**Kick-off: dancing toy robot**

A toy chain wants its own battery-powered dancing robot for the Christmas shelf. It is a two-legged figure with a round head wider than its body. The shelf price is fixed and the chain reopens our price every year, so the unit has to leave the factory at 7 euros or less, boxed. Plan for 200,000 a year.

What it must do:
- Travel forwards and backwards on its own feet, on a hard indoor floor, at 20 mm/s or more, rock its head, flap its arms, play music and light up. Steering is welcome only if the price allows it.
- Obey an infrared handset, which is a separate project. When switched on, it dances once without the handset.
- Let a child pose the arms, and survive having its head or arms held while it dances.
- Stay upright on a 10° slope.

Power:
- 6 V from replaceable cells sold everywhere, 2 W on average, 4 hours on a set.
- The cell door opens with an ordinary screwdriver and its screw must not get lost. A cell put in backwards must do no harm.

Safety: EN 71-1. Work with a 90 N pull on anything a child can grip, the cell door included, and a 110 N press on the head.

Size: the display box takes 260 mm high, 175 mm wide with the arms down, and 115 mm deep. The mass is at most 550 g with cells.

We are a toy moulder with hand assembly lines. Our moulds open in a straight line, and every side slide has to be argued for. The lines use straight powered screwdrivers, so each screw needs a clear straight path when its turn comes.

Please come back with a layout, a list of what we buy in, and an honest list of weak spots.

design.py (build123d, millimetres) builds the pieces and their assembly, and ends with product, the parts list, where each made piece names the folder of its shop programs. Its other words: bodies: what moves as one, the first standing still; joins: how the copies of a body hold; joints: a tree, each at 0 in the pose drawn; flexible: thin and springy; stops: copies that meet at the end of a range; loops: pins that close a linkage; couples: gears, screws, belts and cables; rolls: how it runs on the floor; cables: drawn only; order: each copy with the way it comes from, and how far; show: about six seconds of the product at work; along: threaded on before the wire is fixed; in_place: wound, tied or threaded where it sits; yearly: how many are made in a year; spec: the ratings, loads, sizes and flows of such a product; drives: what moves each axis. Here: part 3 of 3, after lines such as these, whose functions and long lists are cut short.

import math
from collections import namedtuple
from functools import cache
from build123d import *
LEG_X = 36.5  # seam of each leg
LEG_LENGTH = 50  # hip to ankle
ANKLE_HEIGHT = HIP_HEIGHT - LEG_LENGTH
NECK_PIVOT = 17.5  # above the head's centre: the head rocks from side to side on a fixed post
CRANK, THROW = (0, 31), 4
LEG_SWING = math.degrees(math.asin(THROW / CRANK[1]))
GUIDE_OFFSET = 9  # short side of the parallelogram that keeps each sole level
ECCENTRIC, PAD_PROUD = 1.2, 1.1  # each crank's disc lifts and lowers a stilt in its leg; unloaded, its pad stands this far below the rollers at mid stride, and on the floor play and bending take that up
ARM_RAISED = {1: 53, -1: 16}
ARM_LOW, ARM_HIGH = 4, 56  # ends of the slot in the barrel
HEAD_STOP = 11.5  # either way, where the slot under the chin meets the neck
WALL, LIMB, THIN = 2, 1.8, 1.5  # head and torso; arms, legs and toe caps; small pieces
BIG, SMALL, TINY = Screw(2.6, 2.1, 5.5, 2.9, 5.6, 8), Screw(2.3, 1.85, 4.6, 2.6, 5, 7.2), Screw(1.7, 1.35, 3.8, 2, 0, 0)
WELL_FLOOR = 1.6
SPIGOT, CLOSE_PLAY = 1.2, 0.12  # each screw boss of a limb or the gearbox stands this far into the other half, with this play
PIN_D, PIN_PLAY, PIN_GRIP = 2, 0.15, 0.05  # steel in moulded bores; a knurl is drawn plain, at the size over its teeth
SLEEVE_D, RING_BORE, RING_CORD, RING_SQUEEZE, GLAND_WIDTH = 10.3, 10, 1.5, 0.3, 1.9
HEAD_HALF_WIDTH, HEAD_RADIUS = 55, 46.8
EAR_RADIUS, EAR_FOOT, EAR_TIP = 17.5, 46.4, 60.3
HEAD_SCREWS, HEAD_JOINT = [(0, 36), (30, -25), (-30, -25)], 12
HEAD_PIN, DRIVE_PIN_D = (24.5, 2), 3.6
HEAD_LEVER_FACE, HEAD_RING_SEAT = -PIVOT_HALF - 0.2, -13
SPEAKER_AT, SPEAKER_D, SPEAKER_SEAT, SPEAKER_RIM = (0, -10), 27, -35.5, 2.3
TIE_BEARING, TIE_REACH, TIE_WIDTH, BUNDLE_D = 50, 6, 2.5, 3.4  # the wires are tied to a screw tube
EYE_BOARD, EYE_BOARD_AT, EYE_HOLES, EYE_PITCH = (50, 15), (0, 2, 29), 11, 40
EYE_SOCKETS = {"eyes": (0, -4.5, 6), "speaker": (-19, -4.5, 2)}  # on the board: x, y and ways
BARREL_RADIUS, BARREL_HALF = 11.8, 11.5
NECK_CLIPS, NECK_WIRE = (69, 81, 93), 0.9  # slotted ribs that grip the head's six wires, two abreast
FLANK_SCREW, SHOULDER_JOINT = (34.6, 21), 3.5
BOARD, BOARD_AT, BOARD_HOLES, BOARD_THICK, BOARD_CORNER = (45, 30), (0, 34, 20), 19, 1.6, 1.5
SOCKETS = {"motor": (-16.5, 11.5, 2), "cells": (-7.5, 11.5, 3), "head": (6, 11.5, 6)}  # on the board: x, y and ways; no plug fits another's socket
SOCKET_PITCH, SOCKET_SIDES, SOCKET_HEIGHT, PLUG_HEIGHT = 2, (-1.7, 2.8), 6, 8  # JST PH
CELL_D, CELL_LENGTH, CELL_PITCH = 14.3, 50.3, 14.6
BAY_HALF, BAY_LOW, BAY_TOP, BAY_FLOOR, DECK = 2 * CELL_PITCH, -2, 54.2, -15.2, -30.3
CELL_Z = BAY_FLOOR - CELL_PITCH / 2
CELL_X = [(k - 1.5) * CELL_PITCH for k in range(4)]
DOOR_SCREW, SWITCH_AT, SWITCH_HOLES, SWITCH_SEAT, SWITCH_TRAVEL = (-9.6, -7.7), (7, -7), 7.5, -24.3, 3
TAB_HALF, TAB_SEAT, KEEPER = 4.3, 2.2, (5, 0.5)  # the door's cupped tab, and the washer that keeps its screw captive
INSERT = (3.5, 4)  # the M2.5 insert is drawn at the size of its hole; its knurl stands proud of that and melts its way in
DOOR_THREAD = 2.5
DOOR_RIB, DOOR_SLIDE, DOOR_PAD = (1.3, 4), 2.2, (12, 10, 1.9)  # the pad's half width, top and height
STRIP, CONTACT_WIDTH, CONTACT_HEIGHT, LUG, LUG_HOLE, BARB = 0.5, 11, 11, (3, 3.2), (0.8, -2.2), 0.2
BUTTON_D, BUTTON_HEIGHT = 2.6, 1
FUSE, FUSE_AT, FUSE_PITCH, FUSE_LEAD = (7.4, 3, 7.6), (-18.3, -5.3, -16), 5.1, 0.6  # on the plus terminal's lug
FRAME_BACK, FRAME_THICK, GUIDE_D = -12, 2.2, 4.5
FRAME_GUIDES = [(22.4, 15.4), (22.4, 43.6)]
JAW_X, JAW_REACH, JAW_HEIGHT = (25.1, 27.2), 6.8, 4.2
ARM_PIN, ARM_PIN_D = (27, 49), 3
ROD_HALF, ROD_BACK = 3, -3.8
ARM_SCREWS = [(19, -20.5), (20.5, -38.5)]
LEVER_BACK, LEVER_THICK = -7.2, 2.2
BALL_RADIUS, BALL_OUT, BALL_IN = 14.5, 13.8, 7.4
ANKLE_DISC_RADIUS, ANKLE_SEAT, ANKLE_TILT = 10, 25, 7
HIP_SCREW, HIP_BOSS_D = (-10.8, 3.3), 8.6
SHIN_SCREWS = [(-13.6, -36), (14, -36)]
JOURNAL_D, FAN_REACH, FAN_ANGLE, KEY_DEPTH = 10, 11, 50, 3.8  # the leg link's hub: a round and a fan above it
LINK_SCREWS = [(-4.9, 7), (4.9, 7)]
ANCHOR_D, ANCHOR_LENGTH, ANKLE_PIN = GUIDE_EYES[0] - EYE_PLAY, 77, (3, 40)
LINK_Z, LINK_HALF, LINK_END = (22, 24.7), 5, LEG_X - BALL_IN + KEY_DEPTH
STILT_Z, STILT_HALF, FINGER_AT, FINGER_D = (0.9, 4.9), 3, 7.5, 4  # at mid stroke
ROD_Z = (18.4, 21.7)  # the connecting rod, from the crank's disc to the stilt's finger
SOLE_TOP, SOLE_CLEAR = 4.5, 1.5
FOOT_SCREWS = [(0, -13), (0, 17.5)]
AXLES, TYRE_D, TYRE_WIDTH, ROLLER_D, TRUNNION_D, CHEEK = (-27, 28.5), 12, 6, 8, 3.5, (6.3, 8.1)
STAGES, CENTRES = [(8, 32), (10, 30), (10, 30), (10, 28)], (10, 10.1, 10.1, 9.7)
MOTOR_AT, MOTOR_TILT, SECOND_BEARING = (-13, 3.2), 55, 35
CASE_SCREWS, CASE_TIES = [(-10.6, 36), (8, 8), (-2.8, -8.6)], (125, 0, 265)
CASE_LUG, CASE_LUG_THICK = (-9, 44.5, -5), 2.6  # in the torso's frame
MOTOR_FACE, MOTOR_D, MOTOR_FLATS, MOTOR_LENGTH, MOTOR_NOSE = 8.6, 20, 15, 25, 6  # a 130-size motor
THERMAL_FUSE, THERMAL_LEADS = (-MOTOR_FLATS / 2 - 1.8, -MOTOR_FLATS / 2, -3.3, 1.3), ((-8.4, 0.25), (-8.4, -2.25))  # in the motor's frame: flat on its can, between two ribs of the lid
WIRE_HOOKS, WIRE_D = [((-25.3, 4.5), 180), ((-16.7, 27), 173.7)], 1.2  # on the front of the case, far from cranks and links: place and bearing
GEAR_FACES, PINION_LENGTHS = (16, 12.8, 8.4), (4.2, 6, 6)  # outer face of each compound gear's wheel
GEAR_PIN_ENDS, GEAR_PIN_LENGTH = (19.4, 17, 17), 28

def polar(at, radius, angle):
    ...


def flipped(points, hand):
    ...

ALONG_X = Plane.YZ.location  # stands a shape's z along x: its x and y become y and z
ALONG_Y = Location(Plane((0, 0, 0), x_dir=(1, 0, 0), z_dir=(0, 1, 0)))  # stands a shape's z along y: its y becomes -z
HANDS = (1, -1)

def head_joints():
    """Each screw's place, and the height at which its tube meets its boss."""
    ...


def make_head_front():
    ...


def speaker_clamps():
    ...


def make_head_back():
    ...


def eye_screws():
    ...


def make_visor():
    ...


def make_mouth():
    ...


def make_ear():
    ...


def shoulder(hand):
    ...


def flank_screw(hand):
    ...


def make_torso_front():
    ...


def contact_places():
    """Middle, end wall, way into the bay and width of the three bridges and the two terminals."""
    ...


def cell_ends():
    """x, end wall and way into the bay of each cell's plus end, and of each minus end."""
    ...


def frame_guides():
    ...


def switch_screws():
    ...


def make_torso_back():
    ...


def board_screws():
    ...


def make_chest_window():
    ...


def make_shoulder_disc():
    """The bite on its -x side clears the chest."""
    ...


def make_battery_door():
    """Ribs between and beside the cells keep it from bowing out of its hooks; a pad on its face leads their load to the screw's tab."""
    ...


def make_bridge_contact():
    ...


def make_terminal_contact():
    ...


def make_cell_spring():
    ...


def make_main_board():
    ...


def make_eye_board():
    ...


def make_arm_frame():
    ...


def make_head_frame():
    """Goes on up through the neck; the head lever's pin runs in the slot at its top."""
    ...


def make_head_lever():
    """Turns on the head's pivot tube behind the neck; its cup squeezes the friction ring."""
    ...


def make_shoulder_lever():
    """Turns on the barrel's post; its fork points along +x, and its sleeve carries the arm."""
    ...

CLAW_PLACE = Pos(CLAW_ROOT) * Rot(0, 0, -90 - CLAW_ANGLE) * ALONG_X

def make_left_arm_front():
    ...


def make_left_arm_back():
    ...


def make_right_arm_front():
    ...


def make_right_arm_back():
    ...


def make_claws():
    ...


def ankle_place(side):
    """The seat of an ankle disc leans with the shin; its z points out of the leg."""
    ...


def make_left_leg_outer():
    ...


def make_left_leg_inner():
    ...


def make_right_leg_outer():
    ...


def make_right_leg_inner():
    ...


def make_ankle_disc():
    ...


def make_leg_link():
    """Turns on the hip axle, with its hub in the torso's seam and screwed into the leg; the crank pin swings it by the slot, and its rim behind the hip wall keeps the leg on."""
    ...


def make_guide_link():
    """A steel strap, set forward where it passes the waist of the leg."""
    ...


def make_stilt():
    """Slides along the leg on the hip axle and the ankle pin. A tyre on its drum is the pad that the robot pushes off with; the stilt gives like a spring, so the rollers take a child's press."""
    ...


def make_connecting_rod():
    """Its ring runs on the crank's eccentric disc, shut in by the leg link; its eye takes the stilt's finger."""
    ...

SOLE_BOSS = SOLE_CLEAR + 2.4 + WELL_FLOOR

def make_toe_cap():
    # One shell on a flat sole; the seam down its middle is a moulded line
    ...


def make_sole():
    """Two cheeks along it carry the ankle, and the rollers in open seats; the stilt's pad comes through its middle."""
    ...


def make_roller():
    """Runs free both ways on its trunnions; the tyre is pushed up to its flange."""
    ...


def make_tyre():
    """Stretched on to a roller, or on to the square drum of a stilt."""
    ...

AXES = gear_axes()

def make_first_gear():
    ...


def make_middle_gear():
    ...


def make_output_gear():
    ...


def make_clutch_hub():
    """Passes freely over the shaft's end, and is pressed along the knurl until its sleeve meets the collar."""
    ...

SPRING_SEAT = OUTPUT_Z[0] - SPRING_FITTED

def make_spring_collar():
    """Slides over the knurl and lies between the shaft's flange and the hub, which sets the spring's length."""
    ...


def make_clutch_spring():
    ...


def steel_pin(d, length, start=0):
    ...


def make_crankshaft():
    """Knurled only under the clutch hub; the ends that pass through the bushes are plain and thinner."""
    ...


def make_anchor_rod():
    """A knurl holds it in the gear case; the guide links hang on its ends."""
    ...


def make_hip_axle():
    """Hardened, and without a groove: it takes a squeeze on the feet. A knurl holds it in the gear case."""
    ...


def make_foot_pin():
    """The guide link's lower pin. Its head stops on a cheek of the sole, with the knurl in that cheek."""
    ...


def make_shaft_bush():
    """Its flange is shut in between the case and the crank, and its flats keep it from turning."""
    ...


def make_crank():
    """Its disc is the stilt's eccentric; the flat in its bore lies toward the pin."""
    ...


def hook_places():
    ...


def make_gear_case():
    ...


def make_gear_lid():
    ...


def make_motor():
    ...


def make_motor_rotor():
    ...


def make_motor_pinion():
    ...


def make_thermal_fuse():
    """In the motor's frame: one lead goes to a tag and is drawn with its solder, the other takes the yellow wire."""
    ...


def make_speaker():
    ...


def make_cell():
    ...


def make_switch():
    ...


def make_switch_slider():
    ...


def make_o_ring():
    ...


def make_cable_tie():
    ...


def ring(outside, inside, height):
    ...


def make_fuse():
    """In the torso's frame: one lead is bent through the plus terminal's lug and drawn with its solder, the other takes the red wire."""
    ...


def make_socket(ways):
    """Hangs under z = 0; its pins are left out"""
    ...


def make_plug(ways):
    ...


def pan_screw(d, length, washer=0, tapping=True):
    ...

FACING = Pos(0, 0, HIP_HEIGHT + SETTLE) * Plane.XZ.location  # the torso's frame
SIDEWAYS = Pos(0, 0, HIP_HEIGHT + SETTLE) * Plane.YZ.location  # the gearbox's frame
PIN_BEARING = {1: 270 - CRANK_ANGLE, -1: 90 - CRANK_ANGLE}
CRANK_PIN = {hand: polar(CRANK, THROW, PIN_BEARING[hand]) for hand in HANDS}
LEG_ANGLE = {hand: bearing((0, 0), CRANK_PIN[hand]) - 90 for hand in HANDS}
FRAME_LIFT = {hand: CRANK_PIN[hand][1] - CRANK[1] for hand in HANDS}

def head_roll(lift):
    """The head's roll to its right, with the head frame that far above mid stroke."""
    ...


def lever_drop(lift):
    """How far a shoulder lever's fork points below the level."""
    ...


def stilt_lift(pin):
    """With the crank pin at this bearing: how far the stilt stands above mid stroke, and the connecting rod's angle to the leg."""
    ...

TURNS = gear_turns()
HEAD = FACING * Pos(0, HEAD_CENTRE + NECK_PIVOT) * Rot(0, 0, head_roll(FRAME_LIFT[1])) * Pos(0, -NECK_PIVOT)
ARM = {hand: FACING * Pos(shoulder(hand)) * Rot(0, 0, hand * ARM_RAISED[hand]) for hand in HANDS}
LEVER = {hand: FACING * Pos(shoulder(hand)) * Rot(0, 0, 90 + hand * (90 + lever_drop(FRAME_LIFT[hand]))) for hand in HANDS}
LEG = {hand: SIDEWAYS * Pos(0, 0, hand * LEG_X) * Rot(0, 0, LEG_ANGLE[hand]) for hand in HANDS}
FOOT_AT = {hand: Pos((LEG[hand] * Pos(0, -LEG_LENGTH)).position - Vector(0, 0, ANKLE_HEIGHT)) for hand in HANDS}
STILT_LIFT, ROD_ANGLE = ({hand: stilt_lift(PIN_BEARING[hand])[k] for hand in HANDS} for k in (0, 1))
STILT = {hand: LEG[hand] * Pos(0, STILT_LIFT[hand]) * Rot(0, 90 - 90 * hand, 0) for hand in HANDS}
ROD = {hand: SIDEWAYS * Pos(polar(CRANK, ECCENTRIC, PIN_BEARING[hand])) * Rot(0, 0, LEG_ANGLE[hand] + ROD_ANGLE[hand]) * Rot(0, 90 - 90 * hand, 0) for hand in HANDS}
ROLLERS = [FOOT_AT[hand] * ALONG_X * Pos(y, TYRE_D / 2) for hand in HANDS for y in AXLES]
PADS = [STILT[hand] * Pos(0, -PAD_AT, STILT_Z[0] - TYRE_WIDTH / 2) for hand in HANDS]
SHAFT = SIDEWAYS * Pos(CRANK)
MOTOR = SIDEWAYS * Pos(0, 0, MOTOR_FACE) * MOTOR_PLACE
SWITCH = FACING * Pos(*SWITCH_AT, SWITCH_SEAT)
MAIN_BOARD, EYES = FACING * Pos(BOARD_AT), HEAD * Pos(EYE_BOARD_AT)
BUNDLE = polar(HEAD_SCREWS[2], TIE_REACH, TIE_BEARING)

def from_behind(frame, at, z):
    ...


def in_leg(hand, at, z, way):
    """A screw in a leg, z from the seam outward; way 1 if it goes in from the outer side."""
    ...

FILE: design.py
def contact_place(x, y, way):
    return FACING * Pos(x, y, BAY_FLOOR) * Rot(0, 0, 90 - 90 * way) * ALONG_Y


def cell_place(x, y, way):
    """A cell stands with its plus on the button at this end wall."""
    return FACING * Pos(x, y + way * (STRIP + BUTTON_HEIGHT + CELL_LENGTH), CELL_Z) * Rot(0, 0, 90 + 90 * way) * ALONG_Y


def socket_places(ways):
    return [board * Pos(x, y) for board, sockets in ((MAIN_BOARD, SOCKETS), (EYES, EYE_SOCKETS)) for x, y, count in sockets.values() if count == ways]


def point(frame, *at):
    return [round(v, 3) for v in (frame * Pos(*at)).position] if at else [round(v, 3) for v in frame.position]


if __name__ == "__main__":
    ear, disc, ankle_disc, bridge, terminal, cell = make_ear(), make_shoulder_disc(), make_ankle_disc(), make_bridge_contact(), make_terminal_contact(), make_cell()
    lever, claws, o_ring, leg_link, guide_link, crank, middle_gear = make_shoulder_lever(), make_claws(), make_o_ring(), make_leg_link(), make_guide_link(), make_crank(), make_middle_gear()
    toe_cap, sole, roller, tyre, stilt, rod, bush, coil = make_toe_cap(), make_sole(), make_roller(), make_tyre(), make_stilt(), make_connecting_rod(), make_shaft_bush(), make_cell_spring()
    gear_pin, foot_pin, ankle_pin = steel_pin(PIN_D, GEAR_PIN_LENGTH), make_foot_pin(), steel_pin(*ANKLE_PIN)
    sockets, plugs = ({ways: make(ways) for ways in (2, 3, 6)} for make in (make_socket, make_plug))
    shell_screw, screw, switch_screw, washer_screw = pan_screw(BIG.d, 8), pan_screw(SMALL.d, 8), pan_screw(TINY.d, 5), pan_screw(SMALL.d, 5, 6.4)
    door_screw, keeper, insert = pan_screw(DOOR_THREAD, 6, tapping=False), ring(KEEPER[0], DOOR_THREAD, KEEPER[1]), ring(INSERT[0], DOOR_THREAD, -INSERT[1])
    assembly = Compound(children=[
        FACING * make_torso_back(),  # Torso back-1
        FACING * make_torso_front(),  # Torso front-1
        FACING * make_chest_window(),  # Chest window-1
        *[FACING * Pos(*shoulder(hand), BARREL_HALF) * Rot(0, 0, 90 - hand * 68) * disc for hand in HANDS],  # Shoulder disc
        MAIN_BOARD * make_main_board(),  # Main board-1
        FACING * Pos(0, 0, DECK) * make_battery_door(),  # Battery door-1
        *[contact_place(*place[:3]) * bridge for place in contact_places()[:3]],  # Bridge contact
        *[contact_place(*place[:3]) * terminal for place in contact_places()[3:]],  # Terminal contact
        *[contact_place(*end) * Pos(0, CELL_PITCH / 2, STRIP) * coil for end in cell_ends()[1]],  # Cell spring
        *[cell_place(*end) * cell for end in cell_ends()[0]],  # Cell
        FACING * make_fuse(),  # Cell fuse-1
        SWITCH * make_switch(),  # Switch-1
        SWITCH * Pos(SWITCH_TRAVEL / 2, 0) * make_switch_slider(),  # Switch slider-1
        HEAD * make_head_back(),  # Head back-1
        HEAD * make_head_front(),  # Head front-1
        HEAD * make_visor(),  # Visor-1
        HEAD * make_mouth(),  # Mouth-1
        *[HEAD * Rot(0, hand * 90, 0) * Pos(0, 0, EAR_FOOT) * ear for hand in HANDS],  # Ear cap
        HEAD * Pos(*SPEAKER_AT, SPEAKER_SEAT) * make_speaker(),  # Speaker-1
        EYES * make_eye_board(),  # Eye board-1
        *[place * sockets[2] for place in socket_places(2)],  # Two-way socket
        *[place * sockets[3] for place in socket_places(3)],  # Three-way socket
        *[place * sockets[6] for place in socket_places(6)],  # Six-way socket
        *[place * plugs[2] for place in socket_places(2)],  # Two-way plug
        *[place * plugs[3] for place in socket_places(3)],  # Three-way plug
        *[place * plugs[6] for place in socket_places(6)],  # Six-way plug
        HEAD * Pos(HEAD_SCREWS[2]) * Rot(0, 0, TIE_BEARING) * make_cable_tie(),  # Cable tie-1
        FACING * Pos(0, FRAME_LIFT[1]) * make_head_frame(),  # Head frame-1
        FACING * Pos(0, FRAME_LIFT[-1]) * make_arm_frame(),  # Arm frame-1
        *[LEVER[hand] * lever for hand in HANDS],  # Shoulder lever
        HEAD * Pos(0, NECK_PIVOT) * make_head_lever(),  # Head lever-1
        *[place * o_ring for place in (ARM[1], ARM[-1], HEAD * Pos(0, NECK_PIVOT, HEAD_RING_SEAT - GLAND_WIDTH / 2 - 0.1))],  # Friction ring
        ARM[1] * make_left_arm_front(),  # Left arm front-1
        ARM[1] * make_left_arm_back(),  # Left arm back-1
        ARM[-1] * make_right_arm_front(),  # Right arm front-1
        ARM[-1] * make_right_arm_back(),  # Right arm back-1
        *[ARM[hand] * Rot(0, 90 - 90 * hand, 0) * CLAW_PLACE * claws for hand in HANDS],  # Claws
        SIDEWAYS * make_gear_case(),  # Gear case-1
        SIDEWAYS * make_gear_lid(),  # Gear lid-1
        MOTOR * make_motor(),  # Motor-1
        MOTOR * make_motor_rotor(),  # Motor rotor-1
        MOTOR * make_thermal_fuse(),  # Thermal fuse-1
        SIDEWAYS * Pos(*MOTOR_AT, GEAR_FACES[0] - 0.1) * Rot(0, 0, TURNS[0]) * make_motor_pinion(),  # Motor pinion-1
        SIDEWAYS * Pos(*AXES[1], GEAR_FACES[0]) * Rot(0, 0, TURNS[1]) * make_first_gear(),  # First gear-1
        *[SIDEWAYS * Pos(*AXES[k], GEAR_FACES[k - 1]) * Rot(0, 0, TURNS[k]) * middle_gear for k in (2, 3)],  # Middle gear
        *[SIDEWAYS * Pos(*at, end - GEAR_PIN_LENGTH) * gear_pin for at, end in zip(AXES[1:4], GEAR_PIN_ENDS)],  # Gear pin
        *[SHAFT * Rot(90 - 90 * hand, 0, 0) * bush for hand in HANDS],  # Shaft bush
        SHAFT * Rot(0, 0, PIN_BEARING[1]) * make_crankshaft(),  # Crankshaft-1
        SHAFT * make_output_gear(),  # Output gear-1
        SHAFT * make_clutch_hub(),  # Clutch hub-1
        SHAFT * Pos(0, 0, SPRING_SEAT) * make_clutch_spring(),  # Clutch spring-1
        SHAFT * Pos(0, 0, SPRING_SEAT) * make_spring_collar(),  # Spring collar-1
        *[SHAFT * Rot(0, 0, PIN_BEARING[hand]) * Rot(90 - 90 * hand, 0, 0) * crank for hand in HANDS],  # Crank
        SIDEWAYS * make_hip_axle(),  # Hip axle-1
        SIDEWAYS * Pos(GUIDE_OFFSET, 0) * make_anchor_rod(),  # Anchor rod-1
        *[SIDEWAYS * Rot(0, 0, LEG_ANGLE[hand]) * Rot(0, 90 - 90 * hand, 0) * leg_link for hand in HANDS],  # Leg link
        *[SIDEWAYS * Pos(GUIDE_OFFSET, 0, hand * LEG_X) * Rot(0, 0, LEG_ANGLE[hand]) * guide_link for hand in HANDS],  # Guide link
        *[ROD[hand] * rod for hand in HANDS],  # Connecting rod
        *[STILT[hand] * stilt for hand in HANDS],  # Stilt
        LEG[1] * make_left_leg_outer(),  # Left leg outer-1
        LEG[1] * make_left_leg_inner(),  # Left leg inner-1
        LEG[-1] * make_right_leg_outer(),  # Right leg outer-1
        LEG[-1] * make_right_leg_inner(),  # Right leg inner-1
        *[LEG[hand] * ankle_place(hand) * ankle_disc for hand in HANDS],  # Ankle disc
        *[LEG[hand] * Pos(0, -LEG_LENGTH, -ANKLE_PIN[1] / 2) * ankle_pin for hand in HANDS],  # Ankle pin
        *[FOOT_AT[hand] * sole for hand in HANDS],  # Sole
        *[FOOT_AT[hand] * Pos(0, 0, SOLE_TOP) * toe_cap for hand in HANDS],  # Toe cap
        *[place * roller for place in ROLLERS],  # Roller
        *[place * tyre for place in ROLLERS + PADS],  # Tyre
        *[FOOT_AT[hand] * ALONG_X * Pos(GUIDE_OFFSET, ANKLE_HEIGHT, CHEEK[1] + 0.08) * foot_pin for hand in HANDS],  # Foot pin
        *[from_behind(HEAD, at, z - WELL_FLOOR) * shell_screw for at, z in head_joints()],  # Head screw
        *[from_behind(FACING, flank_screw(hand), -WELL_FLOOR) * shell_screw for hand in HANDS],  # Torso screw
        *[from_behind(FACING, shoulder(hand), SHOULDER_JOINT - WELL_FLOOR) * screw for hand in HANDS],  # Shoulder screw
        *[from_behind(ARM[hand], at, -SPIGOT - WELL_FLOOR) * screw for hand in HANDS for at in flipped(ARM_SCREWS, hand)],  # Arm screw
        *[from_behind(SIDEWAYS, at, -SPIGOT - WELL_FLOOR) * screw for at in CASE_SCREWS],  # Gearbox screw
        FACING * Pos(*CASE_LUG[:2], CASE_LUG[2] + CASE_LUG_THICK - 0.1) * screw,  # Lug screw-1
        *[in_leg(hand, HIP_SCREW, WELL_FLOOR, 1) * screw for hand in HANDS],  # Hip screw
        *[in_leg(hand, at, -SPIGOT - WELL_FLOOR, -1) * screw for hand in HANDS for at in SHIN_SCREWS],  # Shin screw
        *[in_leg(hand, at, KEY_DEPTH + THIN - BALL_IN, 1) * screw for hand in HANDS for at in LINK_SCREWS],  # Link screw
        *[from_behind(FOOT_AT[hand], at, SOLE_BOSS - WELL_FLOOR) * screw for hand in HANDS for at in FOOT_SCREWS],  # Sole screw
        *[from_behind(FACING, at, BOARD_AT[2]) * screw for at in board_screws()],  # Board screw
        *[from_behind(HEAD, at, EYE_BOARD_AT[2]) * screw for at in eye_screws()],  # Eye screw
        from_behind(FACING, DOOR_SCREW, DECK + TAB_SEAT - THIN) * door_screw,  # Door screw-1
        FACING * Pos(*DOOR_SCREW, DECK + TAB_SEAT) * keeper,  # Retaining washer-1
        from_behind(FACING, DOOR_SCREW, DECK + TAB_SEAT + KEEPER[1]) * insert,  # Door insert-1
        *[FACING * Pos(*at, FRAME_BACK + FRAME_THICK + 0.2) * washer_screw for at in frame_guides()],  # Frame screw
        *[HEAD * Pos(*at, SPEAKER_SEAT + SPEAKER_RIM) * washer_screw for at in speaker_clamps()],  # Speaker screw
        *[FACING * Pos(*at, SWITCH_SEAT + 0.5) * switch_screw for at in switch_screws()],  # Switch screw
    ])

LEFT, RIGHT, REAR, FRONT, UP, DOWN = [1, 0, 0], [-1, 0, 0], [0, 1, 0], [0, -1, 0], [0, 0, 1], [0, 0, -1]
SIDES = [(1, "left", "Left", 1), (-1, "right", "Right", 2)]
ROLLER_NAMES = [f"{side} {end} roller" for side in ("left", "right") for end in ("front", "rear")]
SPRING_PLATES = ["Bridge contact-1", "Bridge contact-3", "Bridge contact-2", "Terminal contact-2"]
PLUGS = {"Two-way": (2, 2), "Three-way": (3, 1), "Six-way": (6, 2)}  # ways and copies
WHITE, BLACK, NATURAL = "#f4f3f0 plastic", "#141416 plastic", "#efe9d6 plastic"
MOTOR_NAME = "130-size brushed DC motor 6 V 1.5 W, 8000 rpm at 1 mN m, with suppression capacitor"
SWITCH_NAME = "flange slide switch, one pole, 12 V 1 A"
HEAD_RANGE = (-HEAD_STOP, HEAD_STOP)


def copies(name, first, last=None):
    return [f"{name}-{k}" for k in range(first, (last or first) + 1)]


def made(name, material, finish, **more):
    return {name: {"folder": name.lower().replace(" ", "_"), "material": material, "finish": finish, **more}}


def hinge(name, on, moves, at, axis, **more):
    return {"name": name, "type": "hinge", "on": on, "moves": moves, "at": at, "axis": axis, **more}


def span(now, *ends):
    return sorted(round(end - now, 2) for end in ends)


def put(names, way, travel):
    return {"put": [names] if isinstance(names, str) else names, "from": way, "travel": travel}


def group(name, way, travel, *steps):
    return [{"group": name, "steps": list(steps)}, put("@" + name, way, travel)]


def first(*names):
    return {"put": list(names)}

def side_joints(hand, side, Side, n):
    inward, frame = ([0, -hand, 0], "head frame" if hand > 0 else "arm frame")
    swing, lean = span(LEG_ANGLE[hand], -LEG_SWING, LEG_SWING), max(stilt_lift(pin)[1] for pin in range(360))
    return [
        hinge(f"{side} hip", "torso", f"{side} leg", point(LEG[hand]), LEFT, range=swing),
        hinge(f"{side} ankle", f"{side} leg", f"{side} foot", point(LEG[hand], 0, -LEG_LENGTH), RIGHT, range=swing),
        hinge(f"{side} guide", "torso", f"{side} guide link", point(SIDEWAYS, GUIDE_OFFSET, 0, hand * LEG_X), LEFT, range=swing),
        {"name": f"{side} stilt", "type": "slide", "on": f"{side} leg", "moves": f"{side} stilt", "at": point(STILT[hand], 0, -LEG_LENGTH / 2, sum(STILT_Z) / 2), "axis": list(Plane(LEG[hand]).y_dir),
         "range": span(STILT_LIFT[hand], -ECCENTRIC, ECCENTRIC)},
        hinge(f"{side} rod", f"{side} stilt", f"{side} rod", point(ROD[hand], 0, FINGER_AT - CRANK[1], sum(ROD_Z) / 2), LEFT, range=span(ROD_ANGLE[hand], -lean, lean)),
        {"name": frame, "type": "slide", "on": "torso", "moves": frame, "at": point(FACING, hand * FRAME_GUIDES[0][0], CRANK[1], FRAME_BACK + FRAME_THICK / 2), "axis": UP, "range": span(FRAME_LIFT[hand], -THROW, THROW)},
        hinge(f"{side} shoulder", "torso", f"{side} lever", point(ARM[hand]), inward, range=span(lever_drop(FRAME_LIFT[hand]), lever_drop(THROW), lever_drop(-THROW))),
        hinge(f"{side} arm pose", f"{side} lever", f"{side} arm", point(ARM[hand]), inward, range=span(ARM_RAISED[hand], ARM_LOW, ARM_HIGH), holds_by=[f"Friction ring-{n}", f"Shoulder lever-{n}"]),
    ]


def side_loops(hand, side, Side, n):
    frame, lever_pin = "head frame" if hand > 0 else "arm frame", point(FACING, hand * ARM_PIN[0], ARM_PIN[1] + FRAME_LIFT[hand], LEVER_BACK + LEVER_THICK / 2)
    return [
        {"between": [f"{side} leg", "crank"], "type": "slot", "at": point(SIDEWAYS, *CRANK_PIN[hand], hand * sum(LINK_Z) / 2), "axis": LEFT, "along": list(Plane(LEG[hand]).y_dir)},
        {"between": [f"{side} guide link", f"{side} foot"], "at": point(FOOT_AT[hand], 0, GUIDE_OFFSET, ANKLE_HEIGHT), "axis": LEFT},
        {"between": [f"{side} rod", "crank"], "at": point(ROD[hand], 0, 0, sum(ROD_Z) / 2), "axis": LEFT},
        {"between": [frame, "crank"], "type": "slot", "at": point(SIDEWAYS, *CRANK_PIN[hand], hand * sum(JAW_X) / 2), "axis": LEFT, "along": REAR},
        {"between": [f"{side} lever", frame], "type": "slot", "at": lever_pin, "axis": REAR, "along": list(Plane(LEVER[hand]).x_dir)},
    ]


def leg_steps(hand, side, Side, n):
    """Each leg is closed aside, where a straight driver reaches the wells on its inner side, and then slid on to the axle."""
    out, inner = [hand, 0, 0], [-hand, 0, 0]
    rollers = [step for k in (2 * n - 1, 2 * n) for step in group(ROLLER_NAMES[k - 1] + " set", UP, 30, first(f"Roller-{k}"), put(f"Tyre-{k}", LEFT, 15))]
    stilt = group(f"{side} stilt set", UP, 35, first(f"Stilt-{n}"), put(f"Tyre-{4 + n}", inner, 12))
    foot = group(f"{side} foot set", out, 45, first(f"Sole-{n}"), *rollers, put(f"Toe cap-{n}", UP, 35), put(copies("Sole screw", 2 * n - 1, 2 * n), DOWN, 15),
                 *stilt, put(f"Ankle pin-{n}", out, 45), {"put": [f"Guide link-{n}"], "path": [[0, 0, 6], [0, 25, 0]]}, put(f"Foot pin-{n}", LEFT, 35))
    leg = group(f"{side} leg set", out, 35, first(f"{Side} leg inner-1"), put(f"Leg link-{n}", inner, 15), put(copies("Link screw", 2 * n - 1, 2 * n), out, 15), *foot, put(f"{Side} leg outer-1", out, 40),
                put(f"Hip screw-{n}", out, 20), put(copies("Shin screw", 2 * n - 1, 2 * n), inner, 30), put(f"Ankle disc-{n}", out, 10))
    return [put(f"Connecting rod-{n}", out, 12), *leg]


def arm_steps(hand, side, Side, n):
    return group(f"{side} arm set", FRONT, 45, first(f"{Side} arm back-1"), put([f"Friction ring-{n}", f"Claws-{n}"], FRONT, 20), put(f"{Side} arm front-1", FRONT, 25),
                 put(copies("Arm screw", 2 * n - 1, 2 * n), REAR, 22), put(f"Shoulder lever-{n}", REAR, 20))


def board_steps(board, k):
    return group(f"board set {k}", REAR, 35, first(board), put([f"{name} socket-{k}" for name, (_, count) in PLUGS.items() if k <= count], REAR, 10))


def lead(d, finish, *through):
    """A wire through points of the torso's frame, or of the head's where a point is marked so."""
    return {"d": d, "finish": finish + " plastic", "through": [["head", point(HEAD, *at[1:])] if at[0] == "head" else ["torso", point(FACING, *at)] for at in through]}


def at_plug(name, pin):
    """A wire's last points, into its way of a plug; pin counts from 0."""
    (x, y, ways), (x0, y0, z0), frame = (SOCKETS[name], BOARD_AT, ()) if name in SOCKETS else (EYE_SOCKETS[name], EYE_BOARD_AT, ("head",))
    return [(*frame, x0 + x + (pin - (ways - 1) / 2) * SOCKET_PITCH, y0 + y, z0 - PLUG_HEIGHT - out) for out in (4, -3)]


def through_tie(place):
    return [("head", *polar(BUNDLE, 1.2, 45 * place), z) for z in (-2, 1, 3, 6)]


def head_core(k, colour):
    """One of six wires, in the clips of the neck's front half; its loop in the head lets the face be plugged in 45 mm off."""
    x, z, spread = (k // 3 - 0.5) * (NECK_WIRE - 0.05), 3.5 + k % 3 * NECK_WIRE, k - 2.5
    neck = [(x, y, z) for y in (NECK_CLIPS[0] - 3, *NECK_CLIPS, NECK_CLIPS[-1] + 3)]
    loop = [("head", -23, -22 + spread, 16), ("head", -10, -29 + spread, 19), ("head", 10, -27 + spread, 19), ("head", 17 + spread, -16, 17), ("head", 9 + 1.5 * spread, -6, 14)]
    return lead(NECK_WIRE, colour, *at_plug("head", k)[::-1], (3.5 + 1.3 * spread, 52, 4.5), (0.6 * spread, 60, z), *neck, (-3, 102 + 2 * x, z - 1), (-11, 104 + 2 * x, z - 1.4),
                ("head", -21, -10 + spread, -3), ("head", -24.5, -16, -6 + 0.6 * spread), *through_tie(k), *loop, *at_plug("eyes", k))


def speaker_core(k, colour):
    y = SPEAKER_AT[1] + 4 * k - 2
    loop = [("head", -27, -17 + k, 14), ("head", -39, -6, 13 + k), ("head", -39, 10, 11 + k), ("head", -29, 16, 11 + k), ("head", -21 + 2 * k, 7, 12)]
    return lead(NECK_WIRE, colour, ("head", -9, y, SPEAKER_SEAT + 3.6), ("head", -9, y, -26), ("head", -17, y - 4, -19), *through_tie(6 + k), *loop, *at_plug("speaker", k))


def behind_motor(*at):
    """Where a wire is soldered, to a tag or to the thermal fuse."""
    x, y, z = point(MOTOR, *at, -MOTOR_LENGTH - 3)
    return x, z - FACING.position.Z, -y


def up_the_case(layer):
    """Through both hooks, and on in a loop over the gearbox that lets the chest be plugged in 50 mm off."""
    x = (layer + 0.5) * WIRE_D
    low, high = ([(x, at.Y, -at.X) for at in ((place * Pos(WIRE_D / 2 + 0.18, along)).position for along in (6, 2, -2, -6))] for place in hook_places())
    return [*low, (x, 17.8, 19), *high, (x, 38, 16.4), (x - 2, 43 + layer / 2, 10), (-10, 42.5 + layer / 2, 2 + layer), (-22, 45, 1 + layer), (-23 + layer, 53, 2 + layer), (-17 + layer, 56, 2 + layer)]


def under_the_case(layer):
    x = (layer + 0.5) * WIRE_D
    return [(x + 3, -11, -8), (x, -13.6, -2), (x, -14.2, 4.5), (x, -10.4, 17.2)]


def lug(k):
    return CELL_X[k], BAY_LOW + STRIP / 2, BAY_FLOOR - LUG_HOLE[1]


def switch_pin(k):
    return SWITCH_AT[0] + 3 * k, SWITCH_AT[1], SWITCH_SEAT + 7.3


product = {
    "name": "Blip dancing toy robot",
    "yearly": 200000,
    "pieces": {
        **{key: value for name in ("Torso back", "Torso front", "Battery door", "Head back", "Head front", "Left arm front", "Left arm back", "Right arm front", "Right arm back",
                                   "Left leg outer", "Left leg inner", "Right leg outer", "Right leg inner") for key, value in made(name, "ABS", WHITE).items()},
        **made("Chest window", "PC", "#10184a plastic"), **made("Visor", "PC", "#17141a plastic"), **made("Mouth", "PC", "#a8141a plastic"),
        **made("Shoulder disc", "ABS", "#8fc31f plastic"), **made("Ear cap", "ABS", "#1a62b4 plastic"), **made("Ankle disc", "ABS", "#1a62b4 plastic"),
        **made("Claws", "ABS", BLACK), **made("Toe cap", "ABS", BLACK), **made("Sole", "ABS", BLACK), **made("Stilt", "ABS", BLACK), **made("Tyre", "TPE", "dark grey rubber"),
        **made("Gear case", "ABS", NATURAL), **made("Gear lid", "ABS", NATURAL), **made("Head frame", "acetal (POM)", BLACK), **made("Arm frame", "acetal (POM)", BLACK),
        **{key: value for name in ("Middle gear", "Clutch hub", "Spring collar", "Shaft bush", "Leg link", "Connecting rod", "Roller") for key, value in made(name, "acetal (POM)", NATURAL).items()},
        **{key: value for name in ("First gear", "Output gear", "Crank", "Shoulder lever", "Head lever") for key, value in made(name, "PA6", NATURAL).items()},
        **{key: value for name in ("Crankshaft", "Hip axle", "Anchor rod", "Foot pin") for key, value in made(name, "bolt steel 23MnB4", "nickel").items()},
        **made("Guide link", "mild steel S235", "zinc steel"),
        **made("Clutch spring", "spring steel", "steel"), **made("Cell spring", "spring steel", "nickel"),
        **made("Bridge contact", "steel DC01", "nickel"), **made("Terminal contact", "steel DC01", "nickel"),
        **made("Main board", "FR4", "green plastic"), **made("Eye board", "FR4", "green plastic"),
        "Motor": {"bought": MOTOR_NAME, "material": "steel", "finish": "zinc steel", "grams": 12},
        "Motor rotor": {"bought": MOTOR_NAME, "material": "steel", "finish": "steel", "grams": 5},
        "Motor pinion": {"bought": "brass motor pinion, module 0.5, 8 teeth, 5 across, bore 1.98", "material": "brass C360", "finish": "brass", "grams": 0.4},
        "Thermal fuse": {"bought": "radial thermal fuse 92 C, 2 A, 4.6 x 6 x 1.8", "material": "copper", "finish": BLACK, "grams": 0.2},
        "Switch": {"bought": SWITCH_NAME, "material": "steel", "finish": "nickel", "grams": 0.9},
        "Switch slider": {"bought": SWITCH_NAME, "material": "PA6", "finish": BLACK, "grams": 0.1},
        "Speaker": {"bought": "speaker 27 mm 16 ohm 0.5 W", "material": "steel", "finish": "zinc steel", "grams": 6},
        "Cell": {"bought": "CELL AA", "grams": 23},
        "Cell fuse": {"bought": "radial resettable fuse 30 V, 0.9 A hold, 1.8 A trip", "material": "copper", "finish": "#d9a520 plastic", "grams": 0.3},
        **{f"{name} {part}": {"bought": f"JST PH {part}, {ways} ways, 2 A", "material": "PA6", "finish": NATURAL, "grams": round(0.06 * ways, 2)} for name, (ways, _) in PLUGS.items() for part in ("socket", "plug")},
        "Cable tie": {"bought": "cable tie 2.5 x 100", "material": "PA6", "finish": NATURAL, "grams": 0.2, "flexible": True},
        "Friction ring": {"bought": "ORING 10x1.5"},
        "Gear pin": {"bought": "ISO2338 2x28"}, "Ankle pin": {"bought": "ISO2338 3x40"},
        "Door screw": {"bought": "ISO7045 M2.5x6"}, "Door insert": {"bought": "INSERT M2.5x4"},
        "Retaining washer": {"bought": "nylon screw retaining washer M2.5, 5 x 0.5", "material": "PA6", "finish": NATURAL, "grams": 0.01},
        **{f"{name} screw": {"bought": "TAPPING 2.6x8"} for name in ("Head", "Torso")},
        **{f"{name} screw": {"bought": "TAPPING 2.3x8"} for name in ("Shoulder", "Arm", "Gearbox", "Lug", "Hip", "Shin", "Link", "Sole", "Board", "Eye")},
        **{f"{name} screw": {"bought": "washer-head tapping screw 2.3 x 5, cross recess", "material": "steel", "finish": "zinc steel", "grams": 0.3,
                             "threads": [{"male": True, "d": SMALL.d, "pitch": -1, "from": [0, 0, 0], "to": [0, 0, -5]}]} for name in ("Frame", "Speaker")},
        "Switch screw": {"bought": "TAPPING 1.7x5"},
    },
    "bodies": {
        "torso": ["Torso back-1"],
        "head": ["Head back-1", "Head front-1", "Visor-1", "Mouth-1", "Speaker-1", "Eye board-1", "Cable tie-1", "Friction ring-3", *(f"{name}-way {part}-2" for name in ("Two", "Six") for part in ("socket", "plug")),
                 *copies("Ear cap", 1, 2), *copies("Head screw", 1, 4), *copies("Eye screw", 1, 2), *copies("Speaker screw", 1, 2)],
        "rotor": ["Motor rotor-1", "Motor pinion-1"], "first gear": ["First gear-1"], "second gear": ["Middle gear-1"], "third gear": ["Middle gear-2"],
        "crank": ["Crankshaft-1", "Output gear-1", "Clutch hub-1", "Clutch spring-1", "Spring collar-1", *copies("Crank", 1, 2)],
        "head frame": ["Head frame-1"], "arm frame": ["Arm frame-1"], "head lever": ["Head lever-1"], "switch knob": ["Switch slider-1"],
        **{key: value for hand, side, Side, n in SIDES for key, value in {
            f"{side} lever": [f"Shoulder lever-{n}"],
            f"{side} arm": [f"{Side} arm front-1", f"{Side} arm back-1", f"Claws-{n}", f"Friction ring-{n}", *copies("Arm screw", 2 * n - 1, 2 * n)],
            f"{side} leg": [f"{Side} leg inner-1", f"{Side} leg outer-1", *(f"{name}-{n}" for name in ("Leg link", "Hip screw", "Ankle disc", "Ankle pin")), *copies("Shin screw", 2 * n - 1, 2 * n), *copies("Link screw", 2 * n - 1, 2 * n)],
            f"{side} guide link": [f"Guide link-{n}"], f"{side} stilt": [f"Stilt-{n}", f"Tyre-{4 + n}"], f"{side} rod": [f"Connecting rod-{n}"],
            f"{side} foot": [f"Sole-{n}", f"Toe cap-{n}", f"Foot pin-{n}", *copies("Sole screw", 2 * n - 1, 2 * n)]}.items()},
        **{name: [f"Roller-{k}", f"Tyre-{k}"] for k, name in enumerate(ROLLER_NAMES, 1)},
    },
    "joins": [
        ["Visor-1", "Head front-1", "glue"], ["Mouth-1", "Head front-1", "glue"], ["Chest window-1", "Torso front-1", "glue"], ["Cable tie-1", "Head back-1", "tie"],
        *([f"Shoulder disc-{n}", "Torso front-1", "glue"] for n in (1, 2)), *([f"Ankle disc-{n}", f"{Side} leg outer-1", "glue"] for _, _, Side, n in SIDES),
        ["Motor pinion-1", "Motor rotor-1", "press"], *([name, "Crankshaft-1", "press"] for name in ("Clutch hub-1", "Crank-1", "Crank-2")),
        *([name, "Gear case-1", "press"] for name in ("Hip axle-1", "Anchor rod-1")),
        ["Door insert-1", "Torso back-1", "press"],
        *([f"Foot pin-{n}", f"Sole-{n}", "press"] for n in (1, 2)), *([f"Tyre-{k}", f"Roller-{k}", "press"] for k in range(1, 5)), *([f"Tyre-{4 + n}", f"Stilt-{n}", "press"] for n in (1, 2)),
        *([f"Cell spring-{k}", plate, "solder"] for k, plate in enumerate(SPRING_PLATES, 1)), ["Cell fuse-1", "Terminal contact-1", "solder"], ["Thermal fuse-1", "Motor-1", "solder"],
        *(join for name, (_, count) in PLUGS.items() for k, board in enumerate(("Main board-1", "Eye board-1")[:count], 1)
          for join in ([f"{name} socket-{k}", board, "solder"], [f"{name} plug-{k}", f"{name} socket-{k}", "press"])),
    ],
    "joints": [
        hinge("crank", "torso", "crank", point(SHAFT), LEFT),
        *(hinge(name, "torso", name, point(SIDEWAYS, *at, z), LEFT) for name, at, z in zip(("rotor", "first gear", "second gear", "third gear"), AXES, (MOTOR_FACE, *GEAR_FACES))),
        *(joint for side in SIDES for joint in side_joints(*side)),
        hinge("neck", "torso", "head lever", point(HEAD, 0, NECK_PIVOT), FRONT, range=span(head_roll(FRAME_LIFT[1]), head_roll(-THROW), head_roll(THROW))),
        hinge("head slip", "head lever", "head", point(HEAD, 0, NECK_PIVOT), FRONT, range=span(head_roll(FRAME_LIFT[1]), *HEAD_RANGE), holds_by=["Friction ring-3", "Head lever-1"]),
        *(hinge(name, name.split()[0] + " foot", name, point(place), LEFT) for name, place in zip(ROLLER_NAMES, ROLLERS)),
        {"name": "switch", "type": "slide", "on": "torso", "moves": "switch knob", "at": point(SWITCH), "axis": LEFT, "range": [-SWITCH_TRAVEL, 0]},
    ],
    "stops": [
        *({"joint": f"{side} arm pose", "at": end, "between": [f"{Side} arm back-1", "Torso back-1"]} for hand, side, Side, n in SIDES for end in span(ARM_RAISED[hand], ARM_LOW, ARM_HIGH)),
        *({"joint": "head slip", "at": end, "between": ["Head back-1", "Torso back-1"]} for end in span(head_roll(FRAME_LIFT[1]), *HEAD_RANGE)),
    ],
    "loops": [
        *(loop for side in SIDES for loop in side_loops(*side)),
        {"between": ["head frame", "head lever"], "type": "slot", "at": point(HEAD, *HEAD_PIN, ROD_BACK + FRAME_THICK / 2), "axis": REAR, "along": LEFT},
    ],
    "couples": [{"follows": follows, "drive": drive, "ratio": -wheel / pinion, "between": between} for follows, drive, (pinion, wheel), between in zip(
        ("third gear", "second gear", "first gear", "rotor"), ("crank", "third gear", "second gear", "first gear"), STAGES[::-1],
        (["Middle gear-2", "Output gear-1"], ["Middle gear-1", "Middle gear-2"], ["First gear-1", "Middle gear-1"], ["Motor pinion-1", "First gear-1"]))],
    # 1 mN m at 8000 rpm, through 100.8 to 1 at 60%; the clutch slips at the peak
    "drives": [{"joint": "crank", "by": ["Motor-1", "Motor rotor-1"], "rated": 0.06, "peak": 0.09, "speed": 476, "brake": False}],
    # The legs drive it along, 32 mm a turn and what it coasts: each stilt puts its pad down while its crank pin passes under the shaft, and the other foot rolls.
    "rolls": {"along": FRONT, "wheels": [[name, f"Tyre-{k}"] for k, name in enumerate(ROLLER_NAMES, 1)]},
    # Cell rail: four AA cells, 6 V; plus runs through a 0.9 A resettable fuse on the terminal's lug and the slide switch, the only hard stop, to the cells socket and a MOSFET against a reversed pack.
    # Motor: 0.3 A walking, 0.5 A with the clutch slipping, 0.9 A at stall, by the blue and yellow wires from a bridge of four 4 A MOSFETs. The controller reads the bridge's shunt and cuts the motor
    # after two seconds over 0.42 A; a 0.5 A resettable fuse of its own, which trips at 1 A cold and 0.6 A on the warm board, backs that up and guards the bridge. A thermal fuse on the can, in the yellow wire, opens at 92 C. Chest LED: a transistor on the cell rail.
    # Logic rail: 3.3 V, 250 mA, from the main board's regulator, for the controller, the voice chip, which holds 170 s of music and speech, and its class D bridge, which gives the speaker 0.3 W, 0.2 A at the peaks.
    # Six wires go up the neck to the eye board: that rail, its return, the infrared receiver, the eye LEDs and the speaker's pair, which goes on by the white and grey wires.
    "cables": [
        lead(WIRE_D, "red", (FUSE_AT[0] + FUSE_PITCH / 2, FUSE_AT[1], FUSE_AT[2] + 2), (-13, -7, -13.6), (-4, -7.5, -15), (1, -7.2, -15.5), switch_pin(-1)),
        lead(WIRE_D, "red", switch_pin(0), (7, -8.5, -13.5), *under_the_case(2), *up_the_case(2), (-7, 53, 4), *at_plug("cells", 2)),
        lead(WIRE_D, "black", lug(3), (21.7, -4.6, -13.2), (17, -7.5, -13.5), *under_the_case(3), *up_the_case(3), (-10, 52, 5), *at_plug("cells", 0)),
        lead(WIRE_D, "blue", behind_motor(-2.4, 6.3), (-20.6, 4.5, 23), (-18.5, 3, 26.4), (-8, -1, 26.4), (-2, -3, 25.4), *up_the_case(0), (-14, 52, 2), *at_plug("motor", 0)),
        lead(WIRE_D, "yellow", behind_motor(*THERMAL_LEADS[1]), (-19.4, -6.5, 19), (-15, -6.4, 21), (-3, -6, 21.8), *up_the_case(1), (-12.5, 51, 3), *at_plug("motor", 1)),
        *(head_core(k, colour) for k, colour in enumerate(("orange", "brown", "green", "violet", "white", "grey"))),
        *(speaker_core(k, colour) for k, colour in enumerate(("white", "grey"))),
    ],
    "order": [
        first("Torso back-1"), put("Door insert-1", REAR, 15),
        *(step for k, (plate, (_, _, way)) in enumerate(zip(SPRING_PLATES, cell_ends()[1]), 1) for step in group(f"sprung contact {k}", REAR, 25, first(plate), put(f"Cell spring-{k}", [0, 0, way], 8))),
        put("Terminal contact-1", REAR, 25), {"put": ["Cell fuse-1"], "path": [[0, 0, -0.6], [0, -45, 0]]},
        put(["Switch-1", "Switch slider-1"], FRONT, 45), put(copies("Switch screw", 1, 2), FRONT, 35),
        put(["Head frame-1", "Arm frame-1"], FRONT, 25), put(copies("Frame screw", 1, 4), FRONT, 25),
        *group("chassis", FRONT, 55,
               first("Gear case-1"), put("Shaft bush-1", LEFT, 10), put(copies("Gear pin", 1, 3), RIGHT, 25), put("First gear-1", RIGHT, 30), put("Middle gear-1", RIGHT, 30), put("Middle gear-2", RIGHT, 30),
               *group("clutch", RIGHT, 40, first("Crankshaft-1"), put("Spring collar-1", LEFT, 40), put("Clutch spring-1", LEFT, 35), put("Output gear-1", LEFT, 30), put("Clutch hub-1", LEFT, 30)),
               *group("motor", RIGHT, 35, first("Motor-1", "Motor rotor-1"), put("Motor pinion-1", LEFT, 10)),
               put("Gear lid-1", RIGHT, 30), put("Shaft bush-2", RIGHT, 12), put(copies("Gearbox screw", 1, 3), RIGHT, 28), put("Thermal fuse-1", RIGHT, 20), put("Crank-1", LEFT, 10), put("Crank-2", RIGHT, 10), put("Anchor rod-1", LEFT, 65), put("Hip axle-1", LEFT, 70),
               *(step for side in SIDES for step in leg_steps(*side))),
        put("Lug screw-1", FRONT, 40),
        *(step for side in SIDES for step in arm_steps(*side)),
        *group("chest", FRONT, 50, first("Torso front-1"), put("Chest window-1", REAR, 40), *board_steps("Main board-1", 1), put(copies("Board screw", 1, 2), REAR, 30),
               put(copies("Shoulder disc", 1, 2), FRONT, 20), put([f"{name} plug-1" for name in PLUGS], REAR, 30)),
        put([*copies("Torso screw", 1, 2), *copies("Shoulder screw", 1, 2)], REAR, 40),
        *group("back of head", REAR, 60, first("Head back-1"), put("Speaker-1", FRONT, 60), put(copies("Speaker screw", 1, 2), FRONT, 45), put("Friction ring-3", FRONT, 40), put("Head lever-1", FRONT, 40)),
        {"put": ["Cable tie-1"], "in_place": "tied"}, put(copies("Ear cap", 1, 2), FRONT, 30),
        *group("face", FRONT, 45, first("Head front-1"), put(["Visor-1", "Mouth-1"], REAR, 50), *board_steps("Eye board-1", 2), put(copies("Eye screw", 1, 2), REAR, 40),
               put(["Two-way plug-2", "Six-way plug-2"], REAR, 35)),
        put(copies("Head screw", 1, 4), REAR, 75),
        *(put(name, REAR, 20) for name in copies("Cell", 1, 4)), put("Retaining washer-1", REAR, 10), {"put": ["Battery door-1"], "path": [[0, 0, -DOOR_SLIDE], [0, 15, 0]]}, put("Door screw-1", REAR, 12),
    ],
    "show": [{"light": True, "seconds": 0.4}, {"move": {"crank": -1440, "roll": 128}, "seconds": 3, "steady": True}, {"move": {"crank": 0, "roll": 0}, "seconds": 3, "steady": True}],
    "spec": {"grams": 430, "volts": 6, "watts": 2, "run_hours": 4,
             "loads": [{"joint": "crank", "newton_metres": 0.09}, {"on": "Head back-1", "newtons": 110, "way": DOWN, "at": point(HEAD, 0, HEAD_RADIUS, -1)},
                       {"on": "Left arm back-1", "newtons": 90, "way": LEFT, "at": point(ARM[1], *ARM_SCREWS[1], -3)},
                       {"on": "Left arm back-1", "newtons": 90, "way": UP, "at": point(ARM[1], *ARM_SCREWS[1], -3)},
                       *({"on": "Left leg outer-1", "newtons": 90, "way": way, "at": point(LEG[1], 0, -LEG_LENGTH, ANKLE_SEAT - 2)} for way in (RIGHT, FRONT)),
                       {"on": "Battery door-1", "newtons": 90, "way": REAR, "at": point(FACING, 0, (BAY_LOW + BAY_TOP) / 2, DECK)}]},
}
